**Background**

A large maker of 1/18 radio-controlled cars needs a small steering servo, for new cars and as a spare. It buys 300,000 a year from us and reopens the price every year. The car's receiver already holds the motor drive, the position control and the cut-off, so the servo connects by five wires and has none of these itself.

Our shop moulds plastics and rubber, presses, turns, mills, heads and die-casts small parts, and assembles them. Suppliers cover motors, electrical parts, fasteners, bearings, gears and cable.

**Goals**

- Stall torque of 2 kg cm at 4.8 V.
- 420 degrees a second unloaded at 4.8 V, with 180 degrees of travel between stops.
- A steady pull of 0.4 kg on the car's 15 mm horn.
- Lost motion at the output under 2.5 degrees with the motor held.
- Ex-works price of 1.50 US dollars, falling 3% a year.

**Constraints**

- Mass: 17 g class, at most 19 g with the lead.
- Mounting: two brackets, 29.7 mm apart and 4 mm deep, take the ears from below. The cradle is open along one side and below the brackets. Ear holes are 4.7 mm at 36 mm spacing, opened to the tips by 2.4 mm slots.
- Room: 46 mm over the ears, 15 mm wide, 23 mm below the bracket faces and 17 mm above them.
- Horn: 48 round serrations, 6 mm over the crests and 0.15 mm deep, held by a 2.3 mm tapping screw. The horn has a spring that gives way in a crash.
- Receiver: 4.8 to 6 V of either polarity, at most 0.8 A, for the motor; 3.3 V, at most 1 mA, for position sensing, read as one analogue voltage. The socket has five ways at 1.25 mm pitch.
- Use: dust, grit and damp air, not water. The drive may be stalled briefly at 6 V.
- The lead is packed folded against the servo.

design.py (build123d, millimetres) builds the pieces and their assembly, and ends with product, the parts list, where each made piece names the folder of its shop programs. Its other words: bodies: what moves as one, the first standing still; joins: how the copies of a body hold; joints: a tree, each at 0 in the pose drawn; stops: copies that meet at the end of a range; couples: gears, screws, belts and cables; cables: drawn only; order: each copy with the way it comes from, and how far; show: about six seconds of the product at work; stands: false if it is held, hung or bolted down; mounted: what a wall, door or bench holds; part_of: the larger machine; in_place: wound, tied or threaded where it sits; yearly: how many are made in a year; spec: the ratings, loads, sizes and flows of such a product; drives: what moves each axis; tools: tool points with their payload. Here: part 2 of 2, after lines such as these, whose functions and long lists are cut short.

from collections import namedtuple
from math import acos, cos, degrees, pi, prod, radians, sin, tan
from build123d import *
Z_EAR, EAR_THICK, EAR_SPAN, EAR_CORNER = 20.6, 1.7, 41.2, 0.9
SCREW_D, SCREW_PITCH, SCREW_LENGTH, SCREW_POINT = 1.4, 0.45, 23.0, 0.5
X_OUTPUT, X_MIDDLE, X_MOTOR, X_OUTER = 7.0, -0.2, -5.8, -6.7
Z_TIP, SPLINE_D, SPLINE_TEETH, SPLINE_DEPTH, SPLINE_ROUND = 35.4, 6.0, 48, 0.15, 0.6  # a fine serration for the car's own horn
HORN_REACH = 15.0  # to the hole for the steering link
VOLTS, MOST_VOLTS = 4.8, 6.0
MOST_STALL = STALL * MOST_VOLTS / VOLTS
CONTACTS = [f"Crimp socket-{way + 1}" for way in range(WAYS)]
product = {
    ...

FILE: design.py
    "order": [
        {"put": ["Middle case-1"]},
        {"put": ["Middle pin-1", "Outer pin-1"], "from": [0, 0, 1], "travel": 8},  # while the case is empty, so that an anvil backs plate and hood
        {"group": "motor", "steps": [
            {"put": ["Motor-1", "Motor shaft-1"]},
            {"put": ["Motor pinion-1"], "from": [0, 0, 1], "travel": 4},
            {"put": ["Capacitor-1"], "from": [0, 0, -1], "travel": 8}]},
        # The loom: on an open fixture the five wires are threaded through the grommet and soldered to the motor's tabs and the
        # potentiometer's lugs; the fixture then pushes all three home in one stroke, and backs the potentiometer until the output is on
        {"put": ["@motor", "Potentiometer-1", "Potentiometer shaft-1", "Grommet-1"], "from": [0, 0, -1], "travel": 26},
        {"put": ["First gear-1"], "from": [0, 0, 1], "travel": 13},
        {"put": ["Second gear-1"], "from": [0, 0, 1], "travel": 12},
        {"put": ["Third gear-1"], "from": [0, 0, 1], "travel": 9},
        {"put": ["Output gear-1"], "from": [0, 0, 1], "travel": 12},
        {"put": ["Top cover-1"], "from": [0, 0, 1], "travel": 17},
        {"put": ["Bottom cover-1"], "from": [0, 0, -1], "travel": 9},
        {"put": [f"Case screw-{k}" for k in range(1, 5)], "from": [0, 0, -1], "travel": SCREW_LENGTH + 2},
        {"group": "plug", "steps": [
            {"put": ["Plug housing-1"]},
            {"put": CONTACTS, "from": [1, 0, 0], "travel": 6}]},
        {"put": ["@plug"], "from": [0, -1, 0], "travel": 10},
        {"put": ["Packing band-1"], "in_place": "wound"},  # stretched over the ear and the folded lead
    ],
    "show": [
        {"move": {"output": 85}, "seconds": 1.2},
        {"move": {"output": -85}, "seconds": 2.0},
        {"move": {"output": 30}, "seconds": 1.4},
        {"move": {"output": -15}, "seconds": 0.8},
        {"move": {"output": 0}, "seconds": 0.6},
    ],
    "stands": False,
    "mounted": ["Top cover-1"],
    "part_of": "radio-controlled car",
    "spec": {
        "size": [EAR_SPAN, None, Z_TIP],
        "grams": 17,
        "volts": VOLTS,
        "watts": 2.8,
        "loads": [{"joint": "output", "newton_metres": round(MOST_STALL, 3)},
                  {"on": "Output gear-1", "newtons": round(1000 * MOST_STALL / HORN_REACH), "way": [0, 1, 0], "at": [X_OUTPUT, -SPLINE_D / 2, Z_TIP - 2]}],  # the horn's side push, stalled at 6 V
    },
}
